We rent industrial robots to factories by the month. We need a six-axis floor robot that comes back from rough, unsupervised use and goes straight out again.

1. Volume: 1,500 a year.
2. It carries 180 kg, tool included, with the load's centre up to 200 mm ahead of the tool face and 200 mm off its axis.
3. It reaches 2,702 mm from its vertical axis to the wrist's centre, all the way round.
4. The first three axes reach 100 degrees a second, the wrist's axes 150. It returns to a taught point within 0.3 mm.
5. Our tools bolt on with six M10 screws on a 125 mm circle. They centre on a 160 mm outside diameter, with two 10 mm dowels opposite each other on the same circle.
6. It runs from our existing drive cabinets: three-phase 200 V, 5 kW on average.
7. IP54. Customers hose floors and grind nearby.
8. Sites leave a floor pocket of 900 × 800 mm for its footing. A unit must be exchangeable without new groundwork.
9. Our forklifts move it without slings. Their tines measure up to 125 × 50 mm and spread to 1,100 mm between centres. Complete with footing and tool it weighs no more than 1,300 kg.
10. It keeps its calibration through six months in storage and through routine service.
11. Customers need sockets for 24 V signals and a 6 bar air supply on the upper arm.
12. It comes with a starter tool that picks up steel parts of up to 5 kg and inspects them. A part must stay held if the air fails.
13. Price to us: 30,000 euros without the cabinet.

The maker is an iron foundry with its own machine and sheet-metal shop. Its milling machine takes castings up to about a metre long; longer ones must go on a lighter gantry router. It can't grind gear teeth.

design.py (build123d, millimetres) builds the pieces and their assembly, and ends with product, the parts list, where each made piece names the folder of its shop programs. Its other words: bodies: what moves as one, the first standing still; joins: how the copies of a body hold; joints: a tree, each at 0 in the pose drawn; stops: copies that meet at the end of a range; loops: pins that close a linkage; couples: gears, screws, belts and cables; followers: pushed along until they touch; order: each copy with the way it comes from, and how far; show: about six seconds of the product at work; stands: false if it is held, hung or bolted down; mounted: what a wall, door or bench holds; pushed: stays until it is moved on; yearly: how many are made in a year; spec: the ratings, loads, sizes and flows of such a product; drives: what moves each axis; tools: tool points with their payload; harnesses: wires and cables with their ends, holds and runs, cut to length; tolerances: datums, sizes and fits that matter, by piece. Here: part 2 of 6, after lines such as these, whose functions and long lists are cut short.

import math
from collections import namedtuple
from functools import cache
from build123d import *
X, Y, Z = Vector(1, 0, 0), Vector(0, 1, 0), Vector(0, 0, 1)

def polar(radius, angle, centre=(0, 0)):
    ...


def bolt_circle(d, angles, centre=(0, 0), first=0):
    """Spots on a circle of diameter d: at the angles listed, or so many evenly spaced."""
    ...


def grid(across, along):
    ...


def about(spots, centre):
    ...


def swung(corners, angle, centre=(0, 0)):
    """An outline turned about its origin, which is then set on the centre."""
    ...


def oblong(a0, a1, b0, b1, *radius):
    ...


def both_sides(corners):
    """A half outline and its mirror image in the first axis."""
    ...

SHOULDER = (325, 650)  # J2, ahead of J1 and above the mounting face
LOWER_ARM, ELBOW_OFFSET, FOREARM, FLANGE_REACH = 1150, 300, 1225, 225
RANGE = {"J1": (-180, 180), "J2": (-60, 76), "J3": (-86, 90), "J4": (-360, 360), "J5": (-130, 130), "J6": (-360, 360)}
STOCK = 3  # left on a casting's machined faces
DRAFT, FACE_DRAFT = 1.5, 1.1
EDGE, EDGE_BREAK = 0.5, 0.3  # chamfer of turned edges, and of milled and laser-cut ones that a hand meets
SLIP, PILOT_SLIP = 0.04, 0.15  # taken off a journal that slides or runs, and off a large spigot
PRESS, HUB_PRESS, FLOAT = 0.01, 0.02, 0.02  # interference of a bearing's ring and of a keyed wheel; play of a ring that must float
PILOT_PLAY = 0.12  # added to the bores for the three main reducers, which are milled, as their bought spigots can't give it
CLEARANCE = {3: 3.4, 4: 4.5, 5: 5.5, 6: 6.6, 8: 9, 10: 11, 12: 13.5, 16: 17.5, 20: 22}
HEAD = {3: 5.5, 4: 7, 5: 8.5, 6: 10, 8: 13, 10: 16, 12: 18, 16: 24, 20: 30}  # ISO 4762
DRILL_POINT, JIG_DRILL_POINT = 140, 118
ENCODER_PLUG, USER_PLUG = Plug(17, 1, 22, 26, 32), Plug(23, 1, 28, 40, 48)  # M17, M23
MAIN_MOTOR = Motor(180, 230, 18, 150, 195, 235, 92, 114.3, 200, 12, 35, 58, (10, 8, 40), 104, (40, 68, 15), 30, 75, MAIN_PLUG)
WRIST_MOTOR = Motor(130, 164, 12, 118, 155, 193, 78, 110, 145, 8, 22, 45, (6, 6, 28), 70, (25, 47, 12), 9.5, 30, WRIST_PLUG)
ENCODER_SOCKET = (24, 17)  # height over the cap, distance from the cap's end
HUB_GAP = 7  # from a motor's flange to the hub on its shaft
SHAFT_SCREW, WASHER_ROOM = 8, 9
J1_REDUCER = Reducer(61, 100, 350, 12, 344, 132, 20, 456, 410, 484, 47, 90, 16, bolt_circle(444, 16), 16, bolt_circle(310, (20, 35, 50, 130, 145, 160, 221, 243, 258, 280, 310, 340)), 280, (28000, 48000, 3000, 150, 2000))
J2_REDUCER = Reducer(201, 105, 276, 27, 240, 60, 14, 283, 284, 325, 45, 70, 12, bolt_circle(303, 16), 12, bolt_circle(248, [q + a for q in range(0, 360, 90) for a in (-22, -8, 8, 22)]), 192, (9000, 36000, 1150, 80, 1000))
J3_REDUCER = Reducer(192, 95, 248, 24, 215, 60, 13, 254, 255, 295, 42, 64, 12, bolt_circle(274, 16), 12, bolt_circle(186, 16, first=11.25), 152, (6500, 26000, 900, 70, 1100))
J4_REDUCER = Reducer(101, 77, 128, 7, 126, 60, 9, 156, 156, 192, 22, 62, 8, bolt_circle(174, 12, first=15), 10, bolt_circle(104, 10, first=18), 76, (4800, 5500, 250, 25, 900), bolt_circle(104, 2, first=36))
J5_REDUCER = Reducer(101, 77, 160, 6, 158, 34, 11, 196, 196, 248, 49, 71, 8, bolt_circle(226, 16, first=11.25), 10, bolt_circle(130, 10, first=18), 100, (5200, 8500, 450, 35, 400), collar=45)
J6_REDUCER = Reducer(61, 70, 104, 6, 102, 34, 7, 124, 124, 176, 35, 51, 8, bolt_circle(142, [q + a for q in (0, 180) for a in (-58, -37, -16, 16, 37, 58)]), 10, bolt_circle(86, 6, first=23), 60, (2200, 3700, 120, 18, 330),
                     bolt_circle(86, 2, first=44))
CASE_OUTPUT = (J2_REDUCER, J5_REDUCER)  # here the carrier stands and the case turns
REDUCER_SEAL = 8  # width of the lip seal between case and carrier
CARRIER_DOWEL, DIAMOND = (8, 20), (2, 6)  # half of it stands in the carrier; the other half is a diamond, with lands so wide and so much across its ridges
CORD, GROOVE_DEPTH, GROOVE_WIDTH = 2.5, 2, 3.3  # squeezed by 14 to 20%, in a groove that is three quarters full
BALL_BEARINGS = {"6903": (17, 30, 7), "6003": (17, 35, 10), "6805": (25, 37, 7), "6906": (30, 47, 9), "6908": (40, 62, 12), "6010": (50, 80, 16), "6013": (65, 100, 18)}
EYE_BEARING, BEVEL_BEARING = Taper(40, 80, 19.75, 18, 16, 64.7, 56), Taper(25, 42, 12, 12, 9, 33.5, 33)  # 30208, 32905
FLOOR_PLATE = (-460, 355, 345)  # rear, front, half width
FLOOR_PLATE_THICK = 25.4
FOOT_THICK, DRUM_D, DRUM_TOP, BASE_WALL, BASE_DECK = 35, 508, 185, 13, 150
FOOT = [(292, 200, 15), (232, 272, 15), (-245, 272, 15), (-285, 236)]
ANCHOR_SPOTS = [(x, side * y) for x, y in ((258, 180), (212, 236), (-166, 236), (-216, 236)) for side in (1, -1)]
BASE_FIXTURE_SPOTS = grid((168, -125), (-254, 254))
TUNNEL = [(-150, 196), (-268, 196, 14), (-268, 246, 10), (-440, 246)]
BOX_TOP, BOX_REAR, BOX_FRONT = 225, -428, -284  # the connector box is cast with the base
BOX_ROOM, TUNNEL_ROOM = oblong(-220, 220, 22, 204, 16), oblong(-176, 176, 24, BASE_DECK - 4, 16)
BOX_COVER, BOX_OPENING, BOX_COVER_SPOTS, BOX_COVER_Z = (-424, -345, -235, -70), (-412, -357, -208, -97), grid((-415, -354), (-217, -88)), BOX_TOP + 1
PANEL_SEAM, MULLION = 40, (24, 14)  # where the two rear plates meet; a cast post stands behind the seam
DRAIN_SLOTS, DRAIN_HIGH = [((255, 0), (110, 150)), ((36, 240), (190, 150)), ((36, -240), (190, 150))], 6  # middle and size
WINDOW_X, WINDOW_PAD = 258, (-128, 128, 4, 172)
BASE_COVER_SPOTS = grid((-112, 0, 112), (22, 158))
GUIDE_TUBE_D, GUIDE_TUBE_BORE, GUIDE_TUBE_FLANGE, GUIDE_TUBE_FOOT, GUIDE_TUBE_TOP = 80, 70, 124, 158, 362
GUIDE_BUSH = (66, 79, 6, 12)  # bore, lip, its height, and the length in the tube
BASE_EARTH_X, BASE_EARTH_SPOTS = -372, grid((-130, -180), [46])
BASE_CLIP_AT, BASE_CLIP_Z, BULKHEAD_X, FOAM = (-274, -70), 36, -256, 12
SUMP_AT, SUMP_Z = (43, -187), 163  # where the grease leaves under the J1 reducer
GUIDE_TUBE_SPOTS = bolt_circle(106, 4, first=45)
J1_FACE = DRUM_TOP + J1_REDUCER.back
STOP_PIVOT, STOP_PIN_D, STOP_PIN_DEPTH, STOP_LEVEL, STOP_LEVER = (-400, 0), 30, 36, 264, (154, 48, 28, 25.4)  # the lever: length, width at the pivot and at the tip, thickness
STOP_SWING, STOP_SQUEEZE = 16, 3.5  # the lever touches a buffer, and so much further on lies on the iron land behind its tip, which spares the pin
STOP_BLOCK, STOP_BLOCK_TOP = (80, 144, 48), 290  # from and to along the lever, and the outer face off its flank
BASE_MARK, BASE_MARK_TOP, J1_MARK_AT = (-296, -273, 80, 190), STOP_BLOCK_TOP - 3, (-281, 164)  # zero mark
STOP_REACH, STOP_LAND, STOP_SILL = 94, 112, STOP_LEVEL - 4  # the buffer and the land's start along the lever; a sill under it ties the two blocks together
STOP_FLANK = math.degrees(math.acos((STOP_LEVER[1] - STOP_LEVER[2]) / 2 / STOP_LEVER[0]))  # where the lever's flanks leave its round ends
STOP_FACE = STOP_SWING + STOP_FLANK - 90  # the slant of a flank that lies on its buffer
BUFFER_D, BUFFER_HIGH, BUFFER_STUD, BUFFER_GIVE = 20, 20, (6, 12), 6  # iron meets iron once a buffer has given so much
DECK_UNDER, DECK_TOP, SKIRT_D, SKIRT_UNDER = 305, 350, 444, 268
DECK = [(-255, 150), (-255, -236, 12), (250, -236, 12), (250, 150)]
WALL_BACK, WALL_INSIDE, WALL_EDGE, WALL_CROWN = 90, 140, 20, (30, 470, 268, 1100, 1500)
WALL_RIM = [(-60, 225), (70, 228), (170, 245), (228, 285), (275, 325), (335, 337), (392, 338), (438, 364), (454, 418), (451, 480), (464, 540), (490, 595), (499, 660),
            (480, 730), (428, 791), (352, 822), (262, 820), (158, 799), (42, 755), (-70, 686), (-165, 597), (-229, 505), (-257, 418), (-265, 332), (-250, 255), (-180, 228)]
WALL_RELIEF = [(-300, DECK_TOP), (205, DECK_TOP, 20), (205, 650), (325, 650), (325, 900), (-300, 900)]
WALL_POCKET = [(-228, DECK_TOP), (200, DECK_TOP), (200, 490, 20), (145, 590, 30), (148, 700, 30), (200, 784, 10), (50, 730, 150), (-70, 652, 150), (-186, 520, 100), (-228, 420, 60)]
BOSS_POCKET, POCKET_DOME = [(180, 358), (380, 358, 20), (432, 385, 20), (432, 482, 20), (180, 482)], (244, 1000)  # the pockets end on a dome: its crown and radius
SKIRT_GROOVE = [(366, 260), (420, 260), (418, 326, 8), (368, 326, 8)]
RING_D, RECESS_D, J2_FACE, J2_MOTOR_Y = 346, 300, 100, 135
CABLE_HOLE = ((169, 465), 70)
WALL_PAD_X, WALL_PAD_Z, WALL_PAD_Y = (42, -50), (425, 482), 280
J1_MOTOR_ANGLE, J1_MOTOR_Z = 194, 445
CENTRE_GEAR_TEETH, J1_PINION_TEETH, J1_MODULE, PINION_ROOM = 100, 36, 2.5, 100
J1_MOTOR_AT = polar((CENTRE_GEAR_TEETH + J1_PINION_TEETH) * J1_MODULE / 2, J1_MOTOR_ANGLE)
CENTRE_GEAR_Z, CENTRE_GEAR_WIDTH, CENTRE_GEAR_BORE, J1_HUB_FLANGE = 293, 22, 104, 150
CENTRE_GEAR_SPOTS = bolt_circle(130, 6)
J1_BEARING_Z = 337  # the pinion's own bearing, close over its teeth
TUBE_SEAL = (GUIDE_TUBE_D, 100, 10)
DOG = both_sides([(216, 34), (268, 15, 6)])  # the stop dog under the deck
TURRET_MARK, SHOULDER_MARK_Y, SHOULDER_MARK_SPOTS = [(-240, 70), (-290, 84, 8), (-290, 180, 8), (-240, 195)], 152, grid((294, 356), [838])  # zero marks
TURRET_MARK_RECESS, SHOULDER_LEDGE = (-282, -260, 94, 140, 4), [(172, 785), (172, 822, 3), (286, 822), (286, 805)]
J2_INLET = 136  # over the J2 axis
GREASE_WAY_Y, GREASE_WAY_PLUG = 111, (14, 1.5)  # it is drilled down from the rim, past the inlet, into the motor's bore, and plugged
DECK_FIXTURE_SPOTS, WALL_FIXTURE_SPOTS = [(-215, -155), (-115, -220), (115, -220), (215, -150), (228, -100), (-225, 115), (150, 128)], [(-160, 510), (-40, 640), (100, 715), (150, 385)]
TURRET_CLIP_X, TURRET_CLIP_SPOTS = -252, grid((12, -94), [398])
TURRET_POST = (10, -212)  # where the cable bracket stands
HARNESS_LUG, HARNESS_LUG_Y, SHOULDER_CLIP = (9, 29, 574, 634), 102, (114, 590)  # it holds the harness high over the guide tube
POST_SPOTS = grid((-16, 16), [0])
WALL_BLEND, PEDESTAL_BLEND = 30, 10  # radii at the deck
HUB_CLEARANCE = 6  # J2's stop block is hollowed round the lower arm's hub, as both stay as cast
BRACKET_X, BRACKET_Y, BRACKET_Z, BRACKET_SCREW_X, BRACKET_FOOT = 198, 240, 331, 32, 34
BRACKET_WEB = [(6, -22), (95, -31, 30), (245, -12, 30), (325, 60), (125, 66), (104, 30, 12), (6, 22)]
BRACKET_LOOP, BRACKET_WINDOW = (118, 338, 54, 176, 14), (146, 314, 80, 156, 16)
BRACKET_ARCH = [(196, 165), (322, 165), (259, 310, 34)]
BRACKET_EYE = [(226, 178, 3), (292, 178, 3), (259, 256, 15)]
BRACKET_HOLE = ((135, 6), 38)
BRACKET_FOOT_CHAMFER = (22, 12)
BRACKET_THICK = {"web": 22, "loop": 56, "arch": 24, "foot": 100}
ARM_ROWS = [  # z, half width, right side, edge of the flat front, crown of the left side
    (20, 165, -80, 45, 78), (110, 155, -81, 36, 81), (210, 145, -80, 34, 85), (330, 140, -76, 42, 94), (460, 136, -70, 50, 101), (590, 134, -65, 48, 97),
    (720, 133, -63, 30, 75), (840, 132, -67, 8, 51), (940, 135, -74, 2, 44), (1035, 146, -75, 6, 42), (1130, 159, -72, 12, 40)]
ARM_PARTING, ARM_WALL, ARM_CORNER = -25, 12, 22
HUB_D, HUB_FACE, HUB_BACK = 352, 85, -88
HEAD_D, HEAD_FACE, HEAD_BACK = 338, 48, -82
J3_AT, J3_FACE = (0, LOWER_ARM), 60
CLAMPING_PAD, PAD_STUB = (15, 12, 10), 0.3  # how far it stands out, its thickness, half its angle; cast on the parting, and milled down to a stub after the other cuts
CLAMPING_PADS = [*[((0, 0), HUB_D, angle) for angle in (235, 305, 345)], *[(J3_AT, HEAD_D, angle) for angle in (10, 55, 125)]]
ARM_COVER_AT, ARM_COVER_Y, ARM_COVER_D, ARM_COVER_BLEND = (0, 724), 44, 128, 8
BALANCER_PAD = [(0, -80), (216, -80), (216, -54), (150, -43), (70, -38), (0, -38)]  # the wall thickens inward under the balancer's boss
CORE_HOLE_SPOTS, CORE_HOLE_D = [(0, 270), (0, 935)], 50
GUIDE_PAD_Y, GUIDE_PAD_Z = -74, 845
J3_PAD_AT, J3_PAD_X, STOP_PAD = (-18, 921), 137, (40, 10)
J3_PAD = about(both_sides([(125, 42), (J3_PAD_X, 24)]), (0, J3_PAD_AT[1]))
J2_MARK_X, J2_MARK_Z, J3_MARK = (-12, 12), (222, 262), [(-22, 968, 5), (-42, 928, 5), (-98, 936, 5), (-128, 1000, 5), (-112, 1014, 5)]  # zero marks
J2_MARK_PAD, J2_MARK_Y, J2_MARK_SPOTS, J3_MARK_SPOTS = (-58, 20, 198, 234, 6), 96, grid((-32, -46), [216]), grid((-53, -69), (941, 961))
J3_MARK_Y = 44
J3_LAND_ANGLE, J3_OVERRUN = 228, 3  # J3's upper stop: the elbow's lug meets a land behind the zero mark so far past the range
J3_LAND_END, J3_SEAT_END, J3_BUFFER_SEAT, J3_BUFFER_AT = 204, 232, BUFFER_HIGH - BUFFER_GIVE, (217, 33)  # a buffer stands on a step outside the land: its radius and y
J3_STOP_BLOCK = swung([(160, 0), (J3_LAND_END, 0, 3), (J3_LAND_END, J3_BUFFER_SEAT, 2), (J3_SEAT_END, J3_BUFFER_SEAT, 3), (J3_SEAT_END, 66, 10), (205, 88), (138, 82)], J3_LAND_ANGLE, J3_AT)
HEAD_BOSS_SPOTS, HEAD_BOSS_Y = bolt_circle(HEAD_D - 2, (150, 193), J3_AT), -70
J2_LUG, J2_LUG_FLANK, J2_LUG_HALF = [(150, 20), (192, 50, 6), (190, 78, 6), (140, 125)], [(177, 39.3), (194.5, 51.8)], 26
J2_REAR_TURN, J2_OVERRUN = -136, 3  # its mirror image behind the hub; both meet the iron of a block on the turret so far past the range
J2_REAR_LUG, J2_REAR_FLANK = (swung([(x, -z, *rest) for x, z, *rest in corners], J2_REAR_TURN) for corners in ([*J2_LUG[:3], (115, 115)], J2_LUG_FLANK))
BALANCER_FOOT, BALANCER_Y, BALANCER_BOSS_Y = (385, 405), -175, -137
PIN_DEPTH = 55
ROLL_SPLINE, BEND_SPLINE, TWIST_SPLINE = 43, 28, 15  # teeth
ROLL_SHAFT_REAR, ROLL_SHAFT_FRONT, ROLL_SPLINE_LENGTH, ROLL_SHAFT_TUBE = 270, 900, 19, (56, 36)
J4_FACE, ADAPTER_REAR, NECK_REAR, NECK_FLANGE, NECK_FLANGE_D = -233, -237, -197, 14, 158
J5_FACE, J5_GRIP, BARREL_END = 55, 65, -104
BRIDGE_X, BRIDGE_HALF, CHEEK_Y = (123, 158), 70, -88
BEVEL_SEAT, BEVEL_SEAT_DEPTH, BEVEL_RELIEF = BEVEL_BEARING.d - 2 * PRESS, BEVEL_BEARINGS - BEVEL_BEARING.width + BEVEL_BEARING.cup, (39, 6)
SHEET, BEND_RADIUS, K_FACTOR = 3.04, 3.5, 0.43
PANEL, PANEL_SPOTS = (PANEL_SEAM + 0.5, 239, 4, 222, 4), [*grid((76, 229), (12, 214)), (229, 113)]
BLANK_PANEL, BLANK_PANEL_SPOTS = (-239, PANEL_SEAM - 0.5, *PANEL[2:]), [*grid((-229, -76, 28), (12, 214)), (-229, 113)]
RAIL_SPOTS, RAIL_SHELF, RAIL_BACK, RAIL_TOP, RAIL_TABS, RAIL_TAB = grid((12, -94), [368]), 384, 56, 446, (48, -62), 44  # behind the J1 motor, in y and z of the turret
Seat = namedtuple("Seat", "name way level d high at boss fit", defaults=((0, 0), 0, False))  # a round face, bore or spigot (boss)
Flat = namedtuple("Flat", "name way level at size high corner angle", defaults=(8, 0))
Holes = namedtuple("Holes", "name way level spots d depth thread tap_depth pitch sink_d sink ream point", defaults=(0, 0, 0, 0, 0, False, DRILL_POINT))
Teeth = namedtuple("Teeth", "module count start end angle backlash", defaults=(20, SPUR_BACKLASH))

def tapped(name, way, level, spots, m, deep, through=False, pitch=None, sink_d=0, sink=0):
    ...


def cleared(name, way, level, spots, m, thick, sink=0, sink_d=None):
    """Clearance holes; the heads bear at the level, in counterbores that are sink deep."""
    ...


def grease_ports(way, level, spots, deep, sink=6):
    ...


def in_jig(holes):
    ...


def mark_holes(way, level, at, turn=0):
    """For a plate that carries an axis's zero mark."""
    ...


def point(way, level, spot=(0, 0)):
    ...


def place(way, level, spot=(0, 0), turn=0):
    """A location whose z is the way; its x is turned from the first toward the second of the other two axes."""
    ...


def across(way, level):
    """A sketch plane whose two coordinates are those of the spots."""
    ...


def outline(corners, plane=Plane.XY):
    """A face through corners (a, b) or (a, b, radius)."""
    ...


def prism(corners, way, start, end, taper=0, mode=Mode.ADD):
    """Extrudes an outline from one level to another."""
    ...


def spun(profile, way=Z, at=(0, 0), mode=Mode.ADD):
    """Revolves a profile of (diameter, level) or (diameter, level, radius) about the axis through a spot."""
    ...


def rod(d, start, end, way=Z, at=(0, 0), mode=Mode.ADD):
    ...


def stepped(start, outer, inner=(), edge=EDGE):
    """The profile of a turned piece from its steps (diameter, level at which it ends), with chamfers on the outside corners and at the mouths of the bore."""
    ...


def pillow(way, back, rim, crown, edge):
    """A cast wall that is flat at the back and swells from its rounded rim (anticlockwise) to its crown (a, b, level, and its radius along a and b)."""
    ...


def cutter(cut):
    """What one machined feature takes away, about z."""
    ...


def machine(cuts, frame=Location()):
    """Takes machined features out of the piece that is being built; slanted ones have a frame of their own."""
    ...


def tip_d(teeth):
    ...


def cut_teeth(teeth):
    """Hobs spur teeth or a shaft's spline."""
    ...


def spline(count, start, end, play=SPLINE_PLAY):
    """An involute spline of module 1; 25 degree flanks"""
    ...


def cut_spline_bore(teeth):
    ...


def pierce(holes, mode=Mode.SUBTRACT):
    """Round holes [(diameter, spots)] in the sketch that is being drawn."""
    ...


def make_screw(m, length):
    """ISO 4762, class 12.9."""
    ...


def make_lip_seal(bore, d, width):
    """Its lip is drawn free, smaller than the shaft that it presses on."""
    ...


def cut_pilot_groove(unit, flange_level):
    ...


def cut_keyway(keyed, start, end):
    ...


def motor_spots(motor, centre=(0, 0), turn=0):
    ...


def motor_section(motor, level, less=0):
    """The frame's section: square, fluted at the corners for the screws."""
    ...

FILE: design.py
@cache
def make_motor_brake(motor):
    head = make_screw(6, 2)
    with BuildPart() as brake:
        extrude(motor_section(motor, motor.stator, 2), amount=motor.brake - motor.stator)
        chamfer(brake.faces().sort_by(Axis.Z)[-1].edges(), 3)
        with BuildSketch(Plane.XY.offset(motor.brake)):  # fins on the end face
            with GridLocations(motor.side / 18, 0, 11, 1):
                Rectangle(motor.side / 36, motor.side)
            Circle(motor.encoder_d / 2 + 4, mode=Mode.SUBTRACT)
        extrude(amount=-5, mode=Mode.SUBTRACT)
        with Locations(*[point(Z, motor.brake - 3, spot) for spot in bolt_circle(0.82 * motor.side, (24, 156, 204, 336))]):
            add(head)
        rod(motor.rotor_d + 4, motor.stator, motor.stator + 9.3, mode=Mode.SUBTRACT)
        rod(20, motor.stator, motor.brake, mode=Mode.SUBTRACT)
    return brake.part


@cache
def make_motor_encoder(motor):
    (high, back), head = ENCODER_SOCKET, make_screw(4, 2)
    with BuildPart() as cap:
        spun([(0, motor.brake), (motor.encoder_d, motor.brake), (motor.encoder_d - 3, motor.length, 5), (0, motor.length)])
        prism(oblong(-15, 15, motor.brake + 2, motor.length - 3, 3), X, 20, motor.encoder_d / 2 + 12)
        rod(ENCODER_PLUG.thread, 30, motor.encoder_d / 2 + high, X, (0, motor.length - back))
        for spot in bolt_circle(motor.encoder_d + 2, 4, first=45):
            rod(11, motor.brake, motor.length - 8, Z, spot)
            add(head.moved(place(Z, motor.length - 8, spot)))
        rod(56, motor.brake, motor.brake + 16, mode=Mode.SUBTRACT)
    return cap.part


# ---- Reducers
def main_bearing_levels(unit):
    """The lower faces of the two angular contact bearings."""
    return -unit.face_thick - REDUCER_SEAL - 2 - unit.race, 3 - unit.length


def make_reducer_case(unit):
    """The pin ring with its bolt flange."""
    top, bore = -unit.face_thick - 1, unit.core + 2 * unit.race
    upper, lower = main_bearing_levels(unit)
    with BuildPart() as case:
        spun(stepped(-unit.length, [(unit.pilot - SLIP, -unit.back), (unit.flange, -unit.front), (unit.body - SLIP, top)],
                     [(bore, lower + unit.race), (unit.core + unit.race, upper), (bore, top)]))
        cut_pilot_groove(unit, -unit.back)
        machine([cleared("case screws", Z, -unit.front, unit.case_spots, unit.case_screw, unit.back - unit.front - 1)])
        if unit is J1_REDUCER:  # the heads stand in scallops
            with BuildSketch(Plane.XY.offset(-unit.front)):
                pierce([(34, unit.case_spots)], Mode.ADD)
            extrude(amount=unit.front, mode=Mode.SUBTRACT)
        if unit in CASE_OUTPUT:  # a yoke steadies the input gear
            prism(oblong(3 - unit.pilot / 2, unit.pilot / 2 - 3, -7, 7), Z, -unit.length, -unit.length - 4)
            rod(unit.bore + 14, -unit.length, -unit.length - 4)
            spun([(0, -unit.length), (bore, -unit.length), (bore, -unit.length - 1), (unit.bore, -unit.length - 1), (unit.bore, -unit.length - 4), (0, -unit.length - 4)], mode=Mode.SUBTRACT)
        if unit is J6_REDUCER:  # flats let the wrist fold
            Box(unit.flange + 2, 2 * BRIDGE_HALF, 4 * unit.length, mode=Mode.INTERSECT)
    return case.part


def bevel_seat_cuts(way, mouth, at=(0, 0)):
    """The seat of a bevel gear's two cups, and the room for its rear cone."""
    floor, (d, deep) = mouth - sum(way) * BEVEL_SEAT_DEPTH, BEVEL_RELIEF
    return [Seat("bevel bearing seat", way, floor, BEVEL_SEAT, BEVEL_SEAT_DEPTH, at, fit=True), Seat("cone relief", way, floor - sum(way) * deep, d, deep, at)]


def make_reducer_carrier(unit):
    """The carrier with its cranks and cycloid discs."""
    with BuildPart() as carrier:
        spun(stepped(-unit.length, [(unit.core, -unit.face_thick), (unit.face - SLIP, 0)], [(unit.bore, 0)]))
        spun(oblong(unit.ring + 2 * (CORD - GROOVE_WIDTH), unit.ring + 2 * CORD, -GROOVE_DEPTH, 0), mode=Mode.SUBTRACT)
        with BuildSketch():
            pierce([(CLEARANCE[unit.screw] if unit is J5_REDUCER else unit.screw, unit.spots)], Mode.ADD)
        extrude(amount=-unit.length if unit is J5_REDUCER else -2 * unit.screw, mode=Mode.SUBTRACT)
        if unit not in (J2_REDUCER, J3_REDUCER):
            rod(unit.bore + 8.2, -unit.collar - 3.1, 3.1 - unit.collar, mode=Mode.SUBTRACT)
        for spot in unit.dowels:
            rod(CARRIER_DOWEL[0] - 2 * PRESS, -CARRIER_DOWEL[1] / 2, 0, Z, spot, Mode.SUBTRACT)
        if unit is J1_REDUCER:
            rod(J1_HUB_FLANGE + 4, -10, 0, mode=Mode.SUBTRACT)
        if unit is J5_REDUCER:  # bolted through from the outside
            with BuildSketch(Plane.XY.offset(-J5_GRIP)):
                pierce([(HEAD[unit.screw] + 2, unit.spots)], Mode.ADD)
            extrude(amount=-unit.length, mode=Mode.SUBTRACT)
            machine(bevel_seat_cuts(Z, 0))
        if unit is J6_REDUCER:
            machine(bevel_seat_cuts(-Z, -unit.length))
    return carrier.part


def make_main_bearing(unit):
    with BuildPart() as bearing:
        spun(stepped(0, [(unit.core + 2 * unit.race, unit.race)], [(unit.core + 0.06, unit.race)]))
    return bearing.part


def make_reducer_seal(unit):
    return make_lip_seal(unit.core, unit.core + 2 * unit.race, REDUCER_SEAL)


def input_steps(unit, collar, end):
    return [(unit.bore - 0.1, collar - 3), (unit.bore + 8, collar + 3), (unit.bore - 0.1, end)]


def make_input_gear(end):
    """The sun gear of the J2 or J3 reducer, keyed on the motor's shaft; in the motor's frame."""
    shaft_end = -MAIN_MOTOR.shaft_length
    with BuildPart() as gear:
        spun(stepped(end, [(J2_REDUCER.bore - 1, end + 20), (36, shaft_end - 10), (56, -HUB_GAP)], [(CLEARANCE[SHAFT_SCREW], shaft_end - 1), (MAIN_MOTOR.shaft, -HUB_GAP)]))
        cut_keyway(MAIN_MOTOR, shaft_end - 1, 0)
    return gear.part


def make_j1_input_gear():
    """The hollow sun gear of the J1 reducer, with the flange that takes the centre gear."""
    with BuildPart() as gear:
        spun(stepped(-60, [*input_steps(J1_REDUCER, -J1_REDUCER.collar, -9.9), (J1_HUB_FLANGE, CENTRE_GEAR_Z - J1_FACE), (CENTRE_GEAR_BORE - SLIP, CENTRE_GEAR_Z - J1_FACE + 10)], [(GUIDE_TUBE_D + 6, CENTRE_GEAR_Z - J1_FACE + 10)]))
        with BuildSketch(Plane.XY.offset(CENTRE_GEAR_Z - J1_FACE)):
            pierce([(8, CENTRE_GEAR_SPOTS)], Mode.ADD)
        extrude(amount=-16, mode=Mode.SUBTRACT)
    return gear.part


def make_j4_input_gear():
    """The hollow sun gear of the J4 reducer; its cup takes the outer shaft's spline."""
    mouth, floor = ROLL_SHAFT_FRONT - ROLL_SPLINE_LENGTH - FOREARM - J4_FACE, ROLL_SHAFT_FRONT + 1 - FOREARM - J4_FACE
    with BuildPart() as gear:
        spun(stepped(mouth, input_steps(J4_REDUCER, -J4_REDUCER.collar, -12), [(ROLL_SHAFT_TUBE[1], -12)]))
        cut_spline_bore(spline(ROLL_SPLINE, mouth, floor))
    return gear.part


# ---- Base
FLOOR_PLATE_OUTLINE = oblong(*FLOOR_PLATE[:2], -FLOOR_PLATE[2], FLOOR_PLATE[2], 4)
FLOOR_PLATE_CUTS = [tapped("anchor screws", Z, FLOOR_PLATE_THICK, ANCHOR_SPOTS, 20, FLOOR_PLATE_THICK, through=True)]


def make_floor_plate():
    with BuildPart() as plate:
        prism(FLOOR_PLATE_OUTLINE, Z, 0, FLOOR_PLATE_THICK)
        chamfer(plate.faces().sort_by(Axis.Z)[-1].edges(), EDGE)
        machine(FLOOR_PLATE_CUTS)
    return plate.part


def by_lever(side, along, off, further=0):
    """A spot that lies so far along the swung stop lever, and so far off its flank."""
    x, y = swung([(along, STOP_LEVER[1] / 2 + off)], STOP_FACE + further, STOP_PIVOT)[0]
    return x, side * y


@cache
def base_body():
    rear, front, back = STOP_BLOCK
    step = STOP_LAND - STOCK - 1, BUFFER_HIGH - STOCK - 1
    stop_block = [(rear, step[1]), step, (step[0], 3), (front, 5), (front, back), (rear, back)]
    with BuildPart() as body:
        prism(both_sides(FOOT), Z, -STOCK, FOOT_THICK + 2, taper=3)
        spun([(0, -STOCK), (DRUM_D + 16, -STOCK), (DRUM_D + 14, FOOT_THICK + 1), (DRUM_D, FOOT_THICK + 8, 8), (DRUM_D - 7, DRUM_TOP + STOCK, 7), (0, DRUM_TOP + STOCK)])
        prism(both_sides(TUNNEL), Z, -STOCK, BOX_TOP, taper=1)
        prism(oblong(-300, 300, -10, 300), X, BOX_REAR - STOCK, BOX_REAR - 20, mode=Mode.SUBTRACT)  # the rear face stands against the core, so it has no draft
        prism(oblong(*BOX_COVER, 8), Z, BOX_TOP, BOX_COVER_Z + STOCK, taper=2)
        prism(oblong(180, WINDOW_X + 6, WINDOW_PAD[0] - 4, WINDOW_PAD[1] + 4, 8), Z, -STOCK, WINDOW_PAD[3] + 4, taper=1)
        spun([(0, BOX_TOP), (54, BOX_TOP), (51, STOP_LEVEL + STOCK), (0, STOP_LEVEL + STOCK)], Z, STOP_PIVOT)
        for side in (1, -1):
            prism([(*by_lever(side, *corner), 4) for corner in stop_block], Z, BOX_TOP - 1, STOP_BLOCK_TOP, taper=DRAFT)
        prism(both_sides([by_lever(1, along, 30) for along in (front - 4, rear + 10)]), Z, BOX_TOP - 1, STOP_SILL, taper=DRAFT)
        prism(oblong(*BASE_MARK, 4), Z, BOX_TOP - 1, BASE_MARK_TOP, taper=DRAFT)
        spun([(0, DRUM_TOP + STOCK), (J1_REDUCER.flange + 6, DRUM_TOP + STOCK), (J1_REDUCER.flange + 10, 280), (0, 280)], mode=Mode.SUBTRACT)
    return body.part


@cache
def base_room():
    """The room under the deck, with the front window, the cable tunnel and the connector box; it runs out past the casting as core prints."""
    inside = DRUM_D - 2 * BASE_WALL
    with BuildPart() as room:
        spun([(0, -40), (inside - 44, -40), (inside - 40, -STOCK), (inside - 40, 20), (inside, 42, 10), (inside - 6, BASE_DECK, 16), (200, BASE_DECK + 4), (170, BASE_DECK - 8), (0, BASE_DECK - 8)])
        prism(oblong(-96, 96, 40, 140, 20), X, 180, WINDOW_X + 8)
        prism(TUNNEL_ROOM, X, -100, BOX_FRONT - 6)
        prism(BOX_ROOM, X, BOX_FRONT, BOX_REAR - 8)
        prism(oblong(*BOX_OPENING, 7), Z, BOX_TOP - 25, BOX_COVER_Z + 30, taper=2)
        for spot in BASE_EARTH_SPOTS:
            prism(about(oblong(-12, 12, -40, 12, 11), spot), X, BOX_FRONT + 4, BASE_EARTH_X - 2, mode=Mode.SUBTRACT)
        prism(oblong(BOX_REAR - STOCK - 4, BOX_REAR + MULLION[1], PANEL_SEAM - MULLION[0] / 2, PANEL_SEAM + MULLION[0] / 2, 3), Z, 0, BOX_TOP, mode=Mode.SUBTRACT)
        prism(oblong(BOX_FRONT - 6, BULKHEAD_X, BASE_CLIP_AT[1] - 14, BASE_CLIP_AT[1] + 56, 6), Z, 10, BASE_CLIP_Z, mode=Mode.SUBTRACT)
    return room.part


@cache
def base_casting():
    body, room = base_body(), base_room()
    with BuildPart() as casting:
        add(body)
        add(room, mode=Mode.SUBTRACT)
    return casting.part


BASE_PORT = in_jig(grease_ports(-Y, -249, [(SUMP_AT[0], SUMP_Z)], 63, 0))
BASE_MARK_HOLES = mark_holes(Z, BASE_MARK_TOP, J1_MARK_AT, 90)
BUFFER_Z = STOP_LEVEL + STOP_LEVER[3] / 2
J1_BUFFERS = [place(Z, BUFFER_Z, by_lever(side, STOP_REACH, BUFFER_HIGH), side * STOP_FACE) * Rot(90 * side, 0, 0) for side in (-1, 1)]
J1_BUFFER_HOLE = in_jig(tapped("buffer stud", -Z, BUFFER_HIGH - STOP_BLOCK[2], [(0, 0)], BUFFER_STUD[0], STOP_BLOCK[2] - BUFFER_HIGH, through=True))  # from the block's outer face
BASE_JIG_CUTS = [*[Holes("fixture holes", -Z, -STOCK, BASE_FIXTURE_SPOTS, d, depth, point=JIG_DRILL_POINT) for d, depth in ((CLEARANCE[6], FOOT_THICK + 7), (20, 13))], BASE_PORT, BASE_MARK_HOLES]
BASE_CUTS = [
    Flat("mounting face", -Z, 0, (-70, 0), (880, 600), 4, 32),
    *[Flat("drain slot", -Z, DRAIN_HIGH, at, size, DRAIN_HIGH) for at, size in DRAIN_SLOTS],
    tapped("clip screw", -Z, BASE_CLIP_Z - 16, [BASE_CLIP_AT], 6, 16, through=True, sink_d=9, sink=BASE_CLIP_Z - 16),
    Flat("rear face", -X, BOX_REAR, (0, 110), (660, 270), 7, 32),
    tapped("plate screws", -X, BOX_REAR, PANEL_SPOTS + BLANK_PANEL_SPOTS, 6, 11),
    tapped("earth screws", -X, BASE_EARTH_X, BASE_EARTH_SPOTS, 6, 11, sink_d=30, sink=3),
    Flat("cover face", X, WINDOW_X, (0, 85), (272, 210), 36),
    tapped("cover screws", X, WINDOW_X, BASE_COVER_SPOTS, 6, 11),
    Seat("reducer face", Z, DRUM_TOP, J1_REDUCER.flange + 4, 4),
    Seat("reducer pilot", Z, DRUM_TOP - 13, J1_REDUCER.pilot + PILOT_PLAY, 13, fit=True),
    Seat("guide tube seat", Z, GUIDE_TUBE_FOOT, GUIDE_TUBE_FLANGE, DRUM_TOP - 13 - GUIDE_TUBE_FOOT, fit=True),
    Seat("cable bore", Z, BASE_DECK - 10, GUIDE_TUBE_D, GUIDE_TUBE_FOOT - BASE_DECK + 10),
    Flat("stop boss", Z, STOP_LEVEL, STOP_PIVOT, (64, 70), 4),
    *[Flat("stop land", Z, STOP_LEVEL - 2, by_lever(side, STOP_LAND + 16, -12, STOP_SQUEEZE), (64, 24), 30, angle=side * (STOP_FACE + STOP_SQUEEZE)) for side in (1, -1)],
    *[Flat("buffer seat", Z, STOP_LEVEL - 2, by_lever(side, STOP_LAND - 25, BUFFER_HIGH - 15), (50, 30), 30, angle=side * STOP_FACE) for side in (1, -1)],
    Flat("box cover seat", Z, BOX_COVER_Z, (sum(BOX_COVER[:2]) / 2, sum(BOX_COVER[2:]) / 2), (96, 180), 4),
    cleared("anchor holes", -Z, 0, ANCHOR_SPOTS, 20, FOOT_THICK + STOCK),
    cleared("anchor seats", Z, FOOT_THICK, ANCHOR_SPOTS, 20, 0, 4, 42),
    tapped("reducer screws", Z, DRUM_TOP, J1_REDUCER.case_spots, 16, 24.5),
    tapped("guide tube screws", Z, GUIDE_TUBE_FOOT, GUIDE_TUBE_SPOTS, 6, 16, through=True),
    tapped("box cover screws", Z, BOX_COVER_Z, BOX_COVER_SPOTS, 6, 11),
    Seat("stop pin seat", Z, STOP_LEVEL - STOP_PIN_DEPTH, STOP_PIN_D, STOP_PIN_DEPTH, STOP_PIVOT, fit=True),
    tapped("stop screw", Z, STOP_LEVEL - STOP_PIN_DEPTH, [STOP_PIVOT], 8, 20),
    Holes("sump", Z, DRUM_TOP - 13, [SUMP_AT], 12, 12),
]


def make_base():
    casting = base_casting()
    with BuildPart() as base:
        add(casting)
        machine(BASE_JIG_CUTS + BASE_CUTS)
        for at in J1_BUFFERS:
            machine([J1_BUFFER_HOLE], at)
    return base.part


def make_oblong_cover(corners, spots, m=6):
    with BuildPart() as cover:
        with BuildSketch():
            add(outline(corners))
            pierce([(CLEARANCE[m], spots)])
        extrude(amount=SHEET)
    return cover.part


def make_base_cover():
    return make_oblong_cover(oblong(*WINDOW_PAD, 12), BASE_COVER_SPOTS)


def make_box_cover():
    return make_oblong_cover(oblong(*BOX_COVER, 8), BOX_COVER_SPOTS)


GUIDE_TUBE = stepped(0, [(GUIDE_TUBE_FLANGE - PILOT_SLIP, 8), (GUIDE_TUBE_D, GUIDE_TUBE_TOP - GUIDE_TUBE_FOOT)], [(GUIDE_TUBE_BORE, GUIDE_TUBE_TOP - GUIDE_TUBE_FOOT)])
GUIDE_TUBE_CUTS = [cleared("flange screws", -Z, 0, GUIDE_TUBE_SPOTS, 6, 8)]


def make_guide_tube():
    with BuildPart() as tube:
        spun(GUIDE_TUBE)
        machine(GUIDE_TUBE_CUTS)
    return tube.part


def make_guide_bush():
    """Its round lip keeps the twisting harness off the tube's mouth, which is z = 0."""
    bore, lip, high, long = GUIDE_BUSH
    with BuildPart() as bush:
        spun([(bore + 2, -long), (GUIDE_TUBE_BORE - 1, -long), (GUIDE_TUBE_BORE + 0.1, 2 - long), (GUIDE_TUBE_BORE + 0.1, 0), (lip, 0), (lip, high, 1), (bore, high, 5), (bore, 5 - long)])
    return bush.part


def make_stop_buffer():
    stud, long = BUFFER_STUD
    with BuildPart() as buffer:
        spun([(0, -long), (stud, -long), (stud, 0), (BUFFER_D, 0), (BUFFER_D, BUFFER_HIGH, 2), (0, BUFFER_HIGH)])
    return buffer.part


def stop_lever_blank():
    length, wide, narrow, thick = STOP_LEVER
    ends = (0, wide / 2), (length, narrow / 2)
    with BuildPart() as lever:
        with BuildSketch():
            add(outline(both_sides([polar(radius, STOP_FLANK, (x, 0)) for x, radius in ends])))
            for x, radius in ends:
                with Locations((x, 0)):
                    Circle(radius)
        extrude(amount=thick)
    return lever.part


STOP_LEVER_CUTS = [Holes("pivot", Z, STOP_LEVER[3], [(0, 0)], STOP_PIN_D, STOP_LEVER[3] + 2, ream=True)]


def make_stop_lever():
    """The turret's dog swings it against one of two buffers, so that J1 stops just past 180 degrees either way."""
    blank = stop_lever_blank()
    with BuildPart() as lever:
        add(blank)
        machine(STOP_LEVER_CUTS)
    return lever.part


STOP_SCREW_LEVEL = 22
STOP_PIN = stepped(-STOP_PIN_DEPTH, [(STOP_PIN_D - 2 * SLIP, STOP_LEVER[3] + 0.8), (38, 30)], [(CLEARANCE[8], STOP_SCREW_LEVEL), (14.5, 30)])


def make_stop_pin():
    with BuildPart() as pin:
        spun(STOP_PIN)
    return pin.part


CENTRE_TEETH = Teeth(J1_MODULE, CENTRE_GEAR_TEETH, 0, CENTRE_GEAR_WIDTH)
CENTRE_GEAR = stepped(0, [(tip_d(CENTRE_TEETH), CENTRE_GEAR_WIDTH)], [(CENTRE_GEAR_BORE, 12), (210, CENTRE_GEAR_WIDTH)])
CENTRE_GEAR_CUTS = [cleared("hub screws", Z, 12, CENTRE_GEAR_SPOTS, 8, 12)]


def make_centre_gear():
    with BuildPart() as gear:
        spun(CENTRE_GEAR)
        cut_teeth(CENTRE_TEETH)
        machine(CENTRE_GEAR_CUTS)
    return gear.part


def pinion_profile(motor, start, *steps):
    """A pinion on a hub that is keyed to a motor's shaft and clamped by a washer; in the motor's frame."""
    return stepped(start, [*steps, (round(1.7 * motor.shaft), -HUB_GAP)], [(motor.shaft + WASHER_ROOM, -motor.shaft_length - 1), (motor.shaft, -HUB_GAP)])


def make_pinion(motor, profile, teeth):
    with BuildPart() as pinion:
        spun(profile)
        cut_teeth(teeth)
        cut_keyway(motor, -motor.shaft_length - 1, 0)
    return pinion.part


def clamp_washer_profile(motor):
    return stepped(0, [(motor.shaft + WASHER_ROOM - 2, 5)], [(CLEARANCE[SHAFT_SCREW], 5)])


@cache
def make_clamp_washer(motor):
    with BuildPart() as washer:
        spun(clamp_washer_profile(motor))
    return washer.part


J1_PINION = Teeth(J1_MODULE, J1_PINION_TEETH, CENTRE_GEAR_Z - 1 - J1_MOTOR_Z, CENTRE_GEAR_Z + CENTRE_GEAR_WIDTH + 1 - J1_MOTOR_Z)
J1_JOURNAL = BALL_BEARINGS["6013"][0] + PRESS
J1_PINION_PROFILE = pinion_profile(MAIN_MOTOR, J1_PINION.start, (tip_d(J1_PINION), J1_PINION.end), (72, J1_BEARING_Z - J1_MOTOR_Z), (J1_JOURNAL, J1_BEARING_Z + BALL_BEARINGS["6013"][2] - J1_MOTOR_Z))


def make_j1_pinion():
    return make_pinion(MAIN_MOTOR, J1_PINION_PROFILE, J1_PINION)


def make_large_clamp_washer():
    return make_clamp_washer(MAIN_MOTOR)


def make_small_clamp_washer():
    return make_clamp_washer(WRIST_MOTOR)


# ---- Turret
@cache
def turret_room():
    """The hollow of the wall and of the balancer's boss."""
    crown, radius = POCKET_DOME
    with BuildPart() as room:
        prism(WALL_POCKET, Y, WALL_INSIDE - 1, crown + 5)
        prism(BOSS_POCKET, Y, WALL_BACK + 20, crown + 5)
        with Locations(Pos(WALL_CROWN[0], crown - radius, WALL_CROWN[1])):
            Sphere(radius, mode=Mode.INTERSECT)
        spun([(0, -40), (78, -40, 14), (80, WALL_BACK + 40, 10), (0, WALL_BACK + 40)], Y, BALANCER_FOOT)
    return room.part


def cut_pin_recess(at):
    spun([(0, BALANCER_BOSS_Y - 4), (34, BALANCER_BOSS_Y - 4), (30, BALANCER_BOSS_Y + PIN_DEPTH - STOCK, 4), (0, BALANCER_BOSS_Y + PIN_DEPTH - STOCK)], Y, at, Mode.SUBTRACT)


def j2_stop_place(flank, j2):
    """The face of the stop block on which a lug's flank lies at this angle."""
    inner, outer = (point(Y, ARM_PARTING, spot) for spot in swung(flank, -j2, SHOULDER))
    return Plane((inner + outer) / 2, x_dir=Y, z_dir=(outer - inner).cross(Y * j2)).location


J2_STOPS = [j2_stop_place(J2_LUG_FLANK, RANGE["J2"][1] + J2_OVERRUN), j2_stop_place(J2_REAR_FLANK, RANGE["J2"][0] - J2_OVERRUN)]
J2_STOP_FACES = [(corner.X, corner.Z) for at in J2_STOPS for end in (11, -11) for corner in [(at * Pos(0, end)).position]]
J2_BUFFERS, J2_BUFFER_POCKET = [at * Pos(0, 0, BUFFER_GIVE - BUFFER_HIGH) for at in J2_STOPS], Flat("buffer pocket", Z, 0, (0, 0), (BUFFER_D + 5, BUFFER_D + 7), BUFFER_HIGH, 4)
J2_BUFFER_HOLE = in_jig(tapped("buffer stud", Z, 0, [(0, 0)], BUFFER_STUD[0], BUFFER_STUD[1] + 2))

TURRET_MARK_HOLES, SHOULDER_MARK_HOLES = mark_holes(Z, DECK_UNDER + 20, J1_MARK_AT, 90), mark_holes(Y, SHOULDER_MARK_Y, (SHOULDER[0], 840), 90)
GREASE_WAY = in_jig(tapped("grease way", Z, SHOULDER[1] + RING_D / 2 + 2, [(SHOULDER[0], GREASE_WAY_Y)], GREASE_WAY_PLUG[0], 13, pitch=GREASE_WAY_PLUG[1]))._replace(depth=124)
PEDESTAL_SPOT, SCALLOP_SPOTS = J1_REDUCER.spots[6], J1_REDUCER.spots[5:8:2]  # the carrier screws in and beside the J1 motor's pedestal


def pedestal(flare):
    """The outline of the J1 motor's pedestal, whose back stands at the deck's edge."""
    (x, y), half = J1_MOTOR_AT, MAIN_MOTOR.side / 2 + flare
    return oblong(TURRET_CLIP_X - flare / 4, x + half - 1, y - half, y + half, 22 + flare)


@cache
def turret_casting():
    room, pocket = turret_room(), cutter(J2_BUFFER_POCKET)
    x, z = SHOULDER
    with BuildPart() as casting:
        add(pillow(Y, WALL_BACK, WALL_RIM, WALL_CROWN, WALL_EDGE))
        prism(oblong(-300, 300, 200, DECK_UNDER), Y, 0, 300, mode=Mode.SUBTRACT)
        prism(WALL_RELIEF, Y, 0, WALL_INSIDE, mode=Mode.SUBTRACT)
        spun([(0, WALL_BACK - 1), (RING_D - 6, WALL_BACK - 1, 3), (RING_D - 10, WALL_INSIDE + 5), (0, WALL_INSIDE + 5)], Y, SHOULDER)
        prism(DECK, Z, DECK_UNDER, DECK_TOP)
        spun([(0, SKIRT_UNDER - STOCK), (SKIRT_D, SKIRT_UNDER - STOCK), (SKIRT_D + 2, DECK_UNDER - 8, 8), (SKIRT_D + 20, DECK_UNDER + 1), (0, DECK_UNDER + 1)])
        prism(pedestal(0), Z, DECK_TOP - 1, J1_MOTOR_Z + STOCK)
        loft([outline(pedestal(out - 0.3), across(Z, z - 0.3)) for out, z in bolt_circle(2 * PEDESTAL_BLEND, (265, 235, 205, 180), (PEDESTAL_BLEND, DECK_TOP + PEDESTAL_BLEND))], ruled=True)
        prism(about([(0, 0, WALL_BLEND), (-WALL_BLEND - 1, -0.2), (4, -4), (0.2, WALL_BLEND + 1)], (WALL_INSIDE, DECK_TOP)), X, DECK[0][0], WALL_POCKET[0][0] - 4)
        rod(124, DECK_TOP - 1, DECK_TOP + 2 + STOCK)
        spun([(0, BALANCER_BOSS_Y - STOCK), (122, BALANCER_BOSS_Y - STOCK, 6), (126, WALL_BACK - 12, 30), (133, WALL_BACK + 1), (128, WALL_BACK + 20), (0, WALL_BACK + 20)], Y, BALANCER_FOOT)
        prism([(240, DECK_UNDER + 8), (BALANCER_FOOT[0], 348), (BALANCER_FOOT[0] - 30, 420), (240, DECK_TOP)], Y, -70, WALL_BACK + 10)  # web from the deck to the balancer's boss
        prism([*J2_STOP_FACES[:2], BALANCER_FOOT, *J2_STOP_FACES[2:]], Y, ARM_PARTING - J2_LUG_HALF, ARM_PARTING + J2_LUG_HALF)  # J2's stop block
        rod(HUB_D + 2 * HUB_CLEARANCE, ARM_PARTING - J2_LUG_HALF, ARM_PARTING + J2_LUG_HALF, Y, SHOULDER, Mode.SUBTRACT)
        with Locations(*J2_BUFFERS):
            add(pocket, mode=Mode.SUBTRACT)
        add(room, mode=Mode.SUBTRACT)
        cut_pin_recess(BALANCER_FOOT)
        spun(SKIRT_GROOVE, mode=Mode.SUBTRACT)
        rod(PINION_ROOM + 16, SKIRT_UNDER - STOCK, DECK_TOP - 10, Z, J1_MOTOR_AT)
        prism(DOG, Z, SKIRT_UNDER, DECK_UNDER + 20)
        prism(TURRET_MARK, Z, DECK_UNDER, TURRET_MARK_HOLES.level)
        prism(oblong(*TURRET_MARK_RECESS), Z, TURRET_MARK_HOLES.level, TURRET_MARK_HOLES.level - 5, taper=10, mode=Mode.SUBTRACT)
        prism(oblong(*HARNESS_LUG, 5), Y, HARNESS_LUG_Y, POCKET_DOME[0])
        for spot in SCALLOP_SPOTS:
            rod(42, DECK_TOP, J1_MOTOR_Z + 5, Z, spot, Mode.SUBTRACT)
        rod(22, z + RECESS_D / 2, GREASE_WAY.level, Z, GREASE_WAY.spots[0])
        prism(oblong(x - 42, x + 42, z + 155, z + 202, 4), Y, 122, SHOULDER_MARK_Y)  # zero mark
        prism(SHOULDER_LEDGE, Y, WALL_INSIDE, SHOULDER_MARK_Y + 8)
        for side, pad_x in grid((1, -1), (BRACKET_X, -BRACKET_X)):
            prism(oblong(pad_x - 53, pad_x + 53, DECK_UNDER + 1, BRACKET_Z + 28, 10), Y, side * 170, side * (BRACKET_Y + STOCK))
        for pad_x in WALL_PAD_X:
            prism(oblong(pad_x - 17, pad_x + 17, WALL_PAD_Z[0] - 18, WALL_PAD_Z[1] + 18, 12), Y, 250, WALL_PAD_Y + STOCK, taper=4)
        spun([(0, J2_MOTOR_Y + STOCK), (RECESS_D - 4, J2_MOTOR_Y + STOCK, 5), (RECESS_D + 4, 280), (0, 280)], Y, SHOULDER, Mode.SUBTRACT)
        rod(MAIN_MOTOR.pilot - 8, 80, 145, Y, SHOULDER, Mode.SUBTRACT)
        spun([(0, 150), (CABLE_HOLE[1] - 4, 150), (CABLE_HOLE[1] + 3, 280), (0, 280)], Y, CABLE_HOLE[0], Mode.SUBTRACT)
        spun([(0, 260), (268, 260), (266, 324, 6), (86, 324), (86, 360), (0, 360)], mode=Mode.SUBTRACT)  # gear room
        spun([(0, CENTRE_GEAR_Z - 3), (PINION_ROOM, CENTRE_GEAR_Z - 3), *about([(4, -6), (-6, 0), (-6, 18), (4, 24)], (PINION_ROOM, J1_BEARING_Z)), (MAIN_MOTOR.pilot - 8, J1_MOTOR_Z + 5), (0, J1_MOTOR_Z + 5)],
             Z, J1_MOTOR_AT, Mode.SUBTRACT)
    return casting.part


def pin_seat_cuts(at):
    """The seat of a balancer pin."""
    return [Seat("balancer boss", -Y, BALANCER_BOSS_Y, 140, 4, at),
            Seat("balancer pin seat", -Y, BALANCER_BOSS_Y + PIN_DEPTH, EYE_BEARING.bore, PIN_DEPTH, at, fit=True),
            tapped("balancer pin screw", -Y, BALANCER_BOSS_Y + PIN_DEPTH, [at], 16, 30)]


BRACKET_SPOTS = [(x + dx, BRACKET_Z) for x in (BRACKET_X, -BRACKET_X) for dx in (BRACKET_SCREW_X, -BRACKET_SCREW_X)]
TURRET_SCREWS = cleared("carrier screws", Z, DECK_TOP - 2, [spot for spot in J1_REDUCER.spots if spot != PEDESTAL_SPOT], 16, 0, 4, 38)
SHOULDER_SCREWS = cleared("carrier screws", Y, J2_MOTOR_Y - 13, about(J2_REDUCER.spots, SHOULDER), 12, 24, 13)
TURRET_PORTS = grease_ports(Z, DECK_TOP - 2, [(75, -75), (95, 30)], 26)
SHOULDER_PORT = grease_ports(Y, J2_MOTOR_Y - 1, [polar(J2_INLET, 90, SHOULDER)], J2_MOTOR_Y - 1 - GREASE_WAY_Y)
TURRET_JIG_CUTS = [cleared("fixture holes", Z, DECK_TOP, DECK_FIXTURE_SPOTS, 6, DECK_TOP - DECK_UNDER + 2), cleared("fixture holes", Y, WALL_CROWN[2] - 4, WALL_FIXTURE_SPOTS, 6, 56),
                   tapped("clip and rail screws", -X, TURRET_CLIP_X, TURRET_CLIP_SPOTS + RAIL_SPOTS, 6, 12), in_jig(tapped("clip screw", -X, HARNESS_LUG[0], [SHOULDER_CLIP], 6, 12)),
                   in_jig(tapped("zero mark", Y, SHOULDER_MARK_Y, SHOULDER_MARK_SPOTS, 6, 10)), TURRET_MARK_HOLES, SHOULDER_MARK_HOLES]
TURRET_CUTS = [
    Seat("skirt", -Z, SKIRT_UNDER, SKIRT_D + 20, 4),
    Seat("J1 carrier seat", -Z, J1_FACE, J1_REDUCER.face + PILOT_PLAY, J1_FACE - SKIRT_UNDER, fit=True),
    cleared("J1 carrier screws", -Z, J1_FACE, J1_REDUCER.spots, 16, DECK_TOP - J1_FACE),
    Flat("J1 motor face", Z, J1_MOTOR_Z, J1_MOTOR_AT, (196, 196), 4),
    Seat("J1 motor pilot", Z, J1_MOTOR_Z - 8, MAIN_MOTOR.pilot, 8, J1_MOTOR_AT, fit=True),
    Seat("seal boss", Z, DECK_TOP + 2, 130, 4),
    Seat("seal seat", Z, DECK_TOP + 2 - TUBE_SEAL[2], TUBE_SEAL[1], TUBE_SEAL[2], fit=True),
    Seat("pinion bearing seat", Z, J1_BEARING_Z - 4, BALL_BEARINGS["6013"][1], 28, J1_MOTOR_AT, fit=True),
    TURRET_SCREWS, TURRET_PORTS,
    cleared("carrier screw in the pedestal", Z, TURRET_SCREWS.level, [PEDESTAL_SPOT], 16, 0, J1_MOTOR_Z - TURRET_SCREWS.level, 26),  # for a 1/2 inch bit on an extension
    tapped("J1 motor screws", Z, J1_MOTOR_Z, motor_spots(MAIN_MOTOR, J1_MOTOR_AT), 12, 22),
    Flat("cable bracket seat", Z, DECK_TOP - 1, TURRET_POST, (76, 66), 2),
    tapped("cable bracket screws", Z, DECK_TOP - 1, about(POST_SPOTS, TURRET_POST), 6, 11),
    Seat("J2 carrier seat", -Y, J2_FACE, J2_REDUCER.face + PILOT_PLAY, J2_FACE - WALL_BACK + 1, SHOULDER, fit=True),
    *pin_seat_cuts(BALANCER_FOOT),
    Seat("J2 motor face", Y, J2_MOTOR_Y, 276, 4, SHOULDER),
    Seat("J2 motor pilot", Y, J2_MOTOR_Y - 8, MAIN_MOTOR.pilot, 8, SHOULDER, fit=True),
    SHOULDER_SCREWS, SHOULDER_PORT,
    tapped("J2 motor screws", Y, J2_MOTOR_Y, motor_spots(MAIN_MOTOR, SHOULDER), 12, 22),
    Flat("user pads", Y, WALL_PAD_Y, (sum(WALL_PAD_X) / 2, sum(WALL_PAD_Z) / 2), (145, 110), 4),
    tapped("user pads", Y, WALL_PAD_Y, grid(WALL_PAD_X, WALL_PAD_Z), 12, 20),
    *[Flat("bracket pad", Y * side, BRACKET_Y * side, (x, BRACKET_Z), (118, 66), 24) for side, x in grid((1, -1), (BRACKET_X, -BRACKET_X))],
    *[tapped("bracket screws", Y * side, BRACKET_Y * side, BRACKET_SPOTS, 16, 30) for side in (1, -1)],
]


def make_turret():
    casting = turret_casting()
    with BuildPart() as turret:
        add(casting)
        machine([*TURRET_JIG_CUTS, *TURRET_CUTS])
        machine([GREASE_WAY])
        for at in J2_BUFFERS:
            machine([J2_BUFFER_HOLE], at)
    return turret.part


@cache
def forklift_bracket_casting():
    end, (long, deep) = BRACKET_THICK["foot"] / 2, BRACKET_FOOT_CHAMFER
    with BuildPart() as casting:
        prism(BRACKET_WEB, X, 0, BRACKET_THICK["web"] / 2, taper=3)
        prism(BRACKET_ARCH, X, 0, BRACKET_THICK["arch"] / 2, taper=3)
        prism(oblong(*BRACKET_LOOP), X, 0, BRACKET_THICK["loop"] / 2, taper=3)
        prism(oblong(*BRACKET_WINDOW), X, 0, BRACKET_THICK["loop"], taper=-3, mode=Mode.SUBTRACT)
        fillet(casting.faces().sort_by(Axis.X)[-1].edges(), 4)
        prism(oblong(-STOCK, BRACKET_FOOT + 3, -25, 25, 5), X, 0, end, taper=DRAFT)
        for side in (1, -1):
            prism([(end - long, 25 * side), (end, 25 * side), (end, (25 - deep) * side)], Y, -STOCK - 1, BRACKET_FOOT + 4, mode=Mode.SUBTRACT)
        prism(BRACKET_EYE, X, 0, BRACKET_THICK["arch"] / 2, taper=-3, mode=Mode.SUBTRACT)
        spun([(0, 0), (BRACKET_HOLE[1], 0), (BRACKET_HOLE[1] + 3, 15), (0, 15)], X, BRACKET_HOLE[0], Mode.SUBTRACT)
        mirror(about=Plane.YZ)
    return casting.part


BRACKET_SCREWS = cleared("screws", Y, BRACKET_FOOT, grid((BRACKET_SCREW_X, -BRACKET_SCREW_X), [0]), 16, BRACKET_FOOT, 5, 30)
FORKLIFT_BRACKET_CUTS = [Flat("foot", -Y, 0, (0, 0), (120, 70), 4), BRACKET_SCREWS]


def make_forklift_bracket():
    casting = forklift_bracket_casting()
    with BuildPart() as bracket:
        add(casting)
        machine(FORKLIFT_BRACKET_CUTS)
    return bracket.part


# ---- Lower arm
def arm_section(z, half, right, edge, crown, wall=0):
    half, right, edge, crown = half - wall, right + wall, edge - wall / 2, crown - wall
    with BuildSketch(Plane.XY.offset(z)) as section:
        with BuildLine():
            Polyline((2 - half, edge), (-half, ARM_PARTING), (2 - half, right), (half - 2, right), (half, ARM_PARTING), (half - 2, edge))
            ThreePointArc((half - 2, edge), (0, crown), (2 - half, edge))
        make_face()
        fillet([v for v in section.vertices() if abs(v.Y - ARM_PARTING) > 1], ARM_CORNER - wall)
    return section.sketch.face()


def hub_profile(d, face, back):
    return [(0, back), (d - 4, back, 26), (d, ARM_PARTING), (d - 5, face + STOCK), (0, face + STOCK)]


def hub_room(unit, carrier_y, back, top):
    ledge = carrier_y - unit.back
    return [(0, back + 14), (unit.flange - 6, back + 14, 14), (unit.flange - 4, ledge - 36), (unit.pilot - 6, ledge - 30), (unit.pilot - 6, ledge + STOCK), (unit.flange - 2, ledge + STOCK), (unit.flange - 2, top), (0, top)]


@cache
def lower_arm_body():
    sections = [arm_section(*row) for row in ARM_ROWS]
    with BuildPart() as body:
        loft(sections)
        spun(hub_profile(HUB_D, HUB_FACE, HUB_BACK), Y)
        spun(hub_profile(HEAD_D, HEAD_FACE, HEAD_BACK), Y, J3_AT)
        spun([(0, BALANCER_BOSS_Y - STOCK), (88, BALANCER_BOSS_Y - STOCK, 5), (98, -76, 14), (130, -58), (0, -58)], Y, ARM_COVER_AT)
        spun([(0, ARM_COVER_Y + STOCK), (ARM_COVER_D + 8, ARM_COVER_Y + STOCK), (ARM_COVER_D + 18, 110), (0, 110)], Y, ARM_COVER_AT, Mode.SUBTRACT)
        fillet(body.edges(Select.LAST).filter_by(GeomType.BSPLINE), ARM_COVER_BLEND)
        cut_pin_recess(ARM_COVER_AT)
        prism(J3_PAD, Y, J3_PAD_AT[0] - 22, J3_PAD_AT[0] + 22)
        prism(oblong(-46, 46, GUIDE_PAD_Z - 48, GUIDE_PAD_Z + 48, 10), Y, -60, GUIDE_PAD_Y - STOCK, taper=5)
        prism(oblong(*J2_MARK_PAD), Y, 60, J2_MARK_Y, taper=2)
        for x in J2_MARK_X:
            prism(oblong(x - 6, x + 6, *J2_MARK_Z, 3), Y, 60, 116, taper=2)
        prism(J3_MARK, Y, -8, J3_MARK_Y, taper=3)
        prism(J3_STOP_BLOCK, Y, ARM_PARTING, J3_MARK_Y, taper=DRAFT)
        for spot in HEAD_BOSS_SPOTS:
            spun([(0, ARM_PARTING), (22, ARM_PARTING), (18, HEAD_BOSS_Y, 3), (0, HEAD_BOSS_Y)], Y, spot)
        for lug, side in grid((J2_LUG, J2_REAR_LUG), (1, -1)):
            prism(lug, Y, ARM_PARTING, ARM_PARTING + J2_LUG_HALF * side, taper=4)
    return body.part


@cache
def lower_arm_rooms():
    """The hollow of the shank with its three openings, and the rooms of the two reducers."""
    sections = [arm_section(*row, ARM_WALL) for row in [(190, *ARM_ROWS[2][1:]), *ARM_ROWS[3:8], (968, *ARM_ROWS[8][1:])]]
    with BuildPart() as shank:
        loft(sections)
        rod(ARM_COVER_D + 36, ARM_COVER_Y - 16, 120, Y, ARM_COVER_AT, Mode.SUBTRACT)
        spun(BALANCER_PAD, Y, ARM_COVER_AT, Mode.SUBTRACT)
        rod(86, 0, ARM_COVER_Y + STOCK + 1, Y, ARM_COVER_AT)
        for spot in CORE_HOLE_SPOTS:
            rod(CORE_HOLE_D - 6, -84, -30, Y, spot)
    with BuildPart() as hub:
        spun(hub_room(J2_REDUCER, J2_FACE, HUB_BACK, HUB_FACE + STOCK + 1), Y)
    with BuildPart() as head:
        spun(hub_room(J3_REDUCER, J3_FACE, HEAD_BACK, HEAD_FACE + STOCK + 1), Y, J3_AT)
    return shank.part, hub.part, head.part


@cache
def lower_arm_casting():
    body, rooms = lower_arm_body(), lower_arm_rooms()
    with BuildPart() as casting:
        add(body)
        add(list(rooms), mode=Mode.SUBTRACT)
    return casting.part


def clamping_pad(at, d, angle, milled=False):
    out, thick, half = CLAMPING_PAD
    with BuildPart() as pad:
        for side in (1, -1):
            prism([*bolt_circle(d + 2 * out, (-half, 0, half), at, angle), *bolt_circle(d - 8, (half, -half), at, angle)], Y, ARM_PARTING, ARM_PARTING + side * thick / 2, taper=3)
        if milled:
            rod(d + 2 * PAD_STUB, ARM_PARTING - thick, ARM_PARTING + thick, Y, at, Mode.INTERSECT)
    return pad.part


def reducer_pocket_cuts(name, unit, carrier_y, face, at):
    ledge = carrier_y - unit.back
    return [Seat(f"{name} rim", Y, face, unit.flange + 50, 4, at),
            Seat(f"{name} pocket", Y, ledge, unit.flange + 4, face - ledge, at),
            Seat(f"{name} pilot", Y, ledge - 34, unit.pilot + PILOT_PLAY, 34, at, fit=True),
            tapped(f"{name} case screws", Y, ledge, about(unit.case_spots, at), 12, 23)]


ARM_PORTS = [grease_ports(-Y, back, bolt_circle(d, 2, at, turn), 18, 0) for back, d, at, turn in ((HUB_BACK, 220, (0, 0), 45), (HEAD_BACK, 200, J3_AT, -45))]
CLAMPING_HOLES = cleared("fixture holes", Y, ARM_PARTING + CLAMPING_PAD[1] / 2, [spot for at, d, angle in CLAMPING_PADS for spot in bolt_circle(d + CLAMPING_PAD[0], (-7.5, -2.5, 2.5, 7.5), at, angle)], 6, CLAMPING_PAD[1])
ARM_MARK_HOLES = [mark_holes(Y, J2_MARK_Y, (0, 207)), mark_holes(Y, J3_MARK_Y, (-91, 961))]
CORE_PLUG_Y = (-76, -71)
HEAD_PORT, HEAD_PORT_FRAME = in_jig(grease_ports(X, HEAD_D / 2, [(-46, 0)], 28, 0)), Pos(0, 0, LOWER_ARM) * Rot(0, -122, 0)
J3_BUFFER = Pos(0, ARM_PARTING, LOWER_ARM) * Rot(0, -J3_LAND_ANGLE, 0) * Pos(J3_BUFFER_AT[0], 0, J3_BUFFER_SEAT) * Rot(180 + DRAFT, 0, 0) * Pos(0, ARM_PARTING - J3_BUFFER_AT[1])  # square to its drafted seat
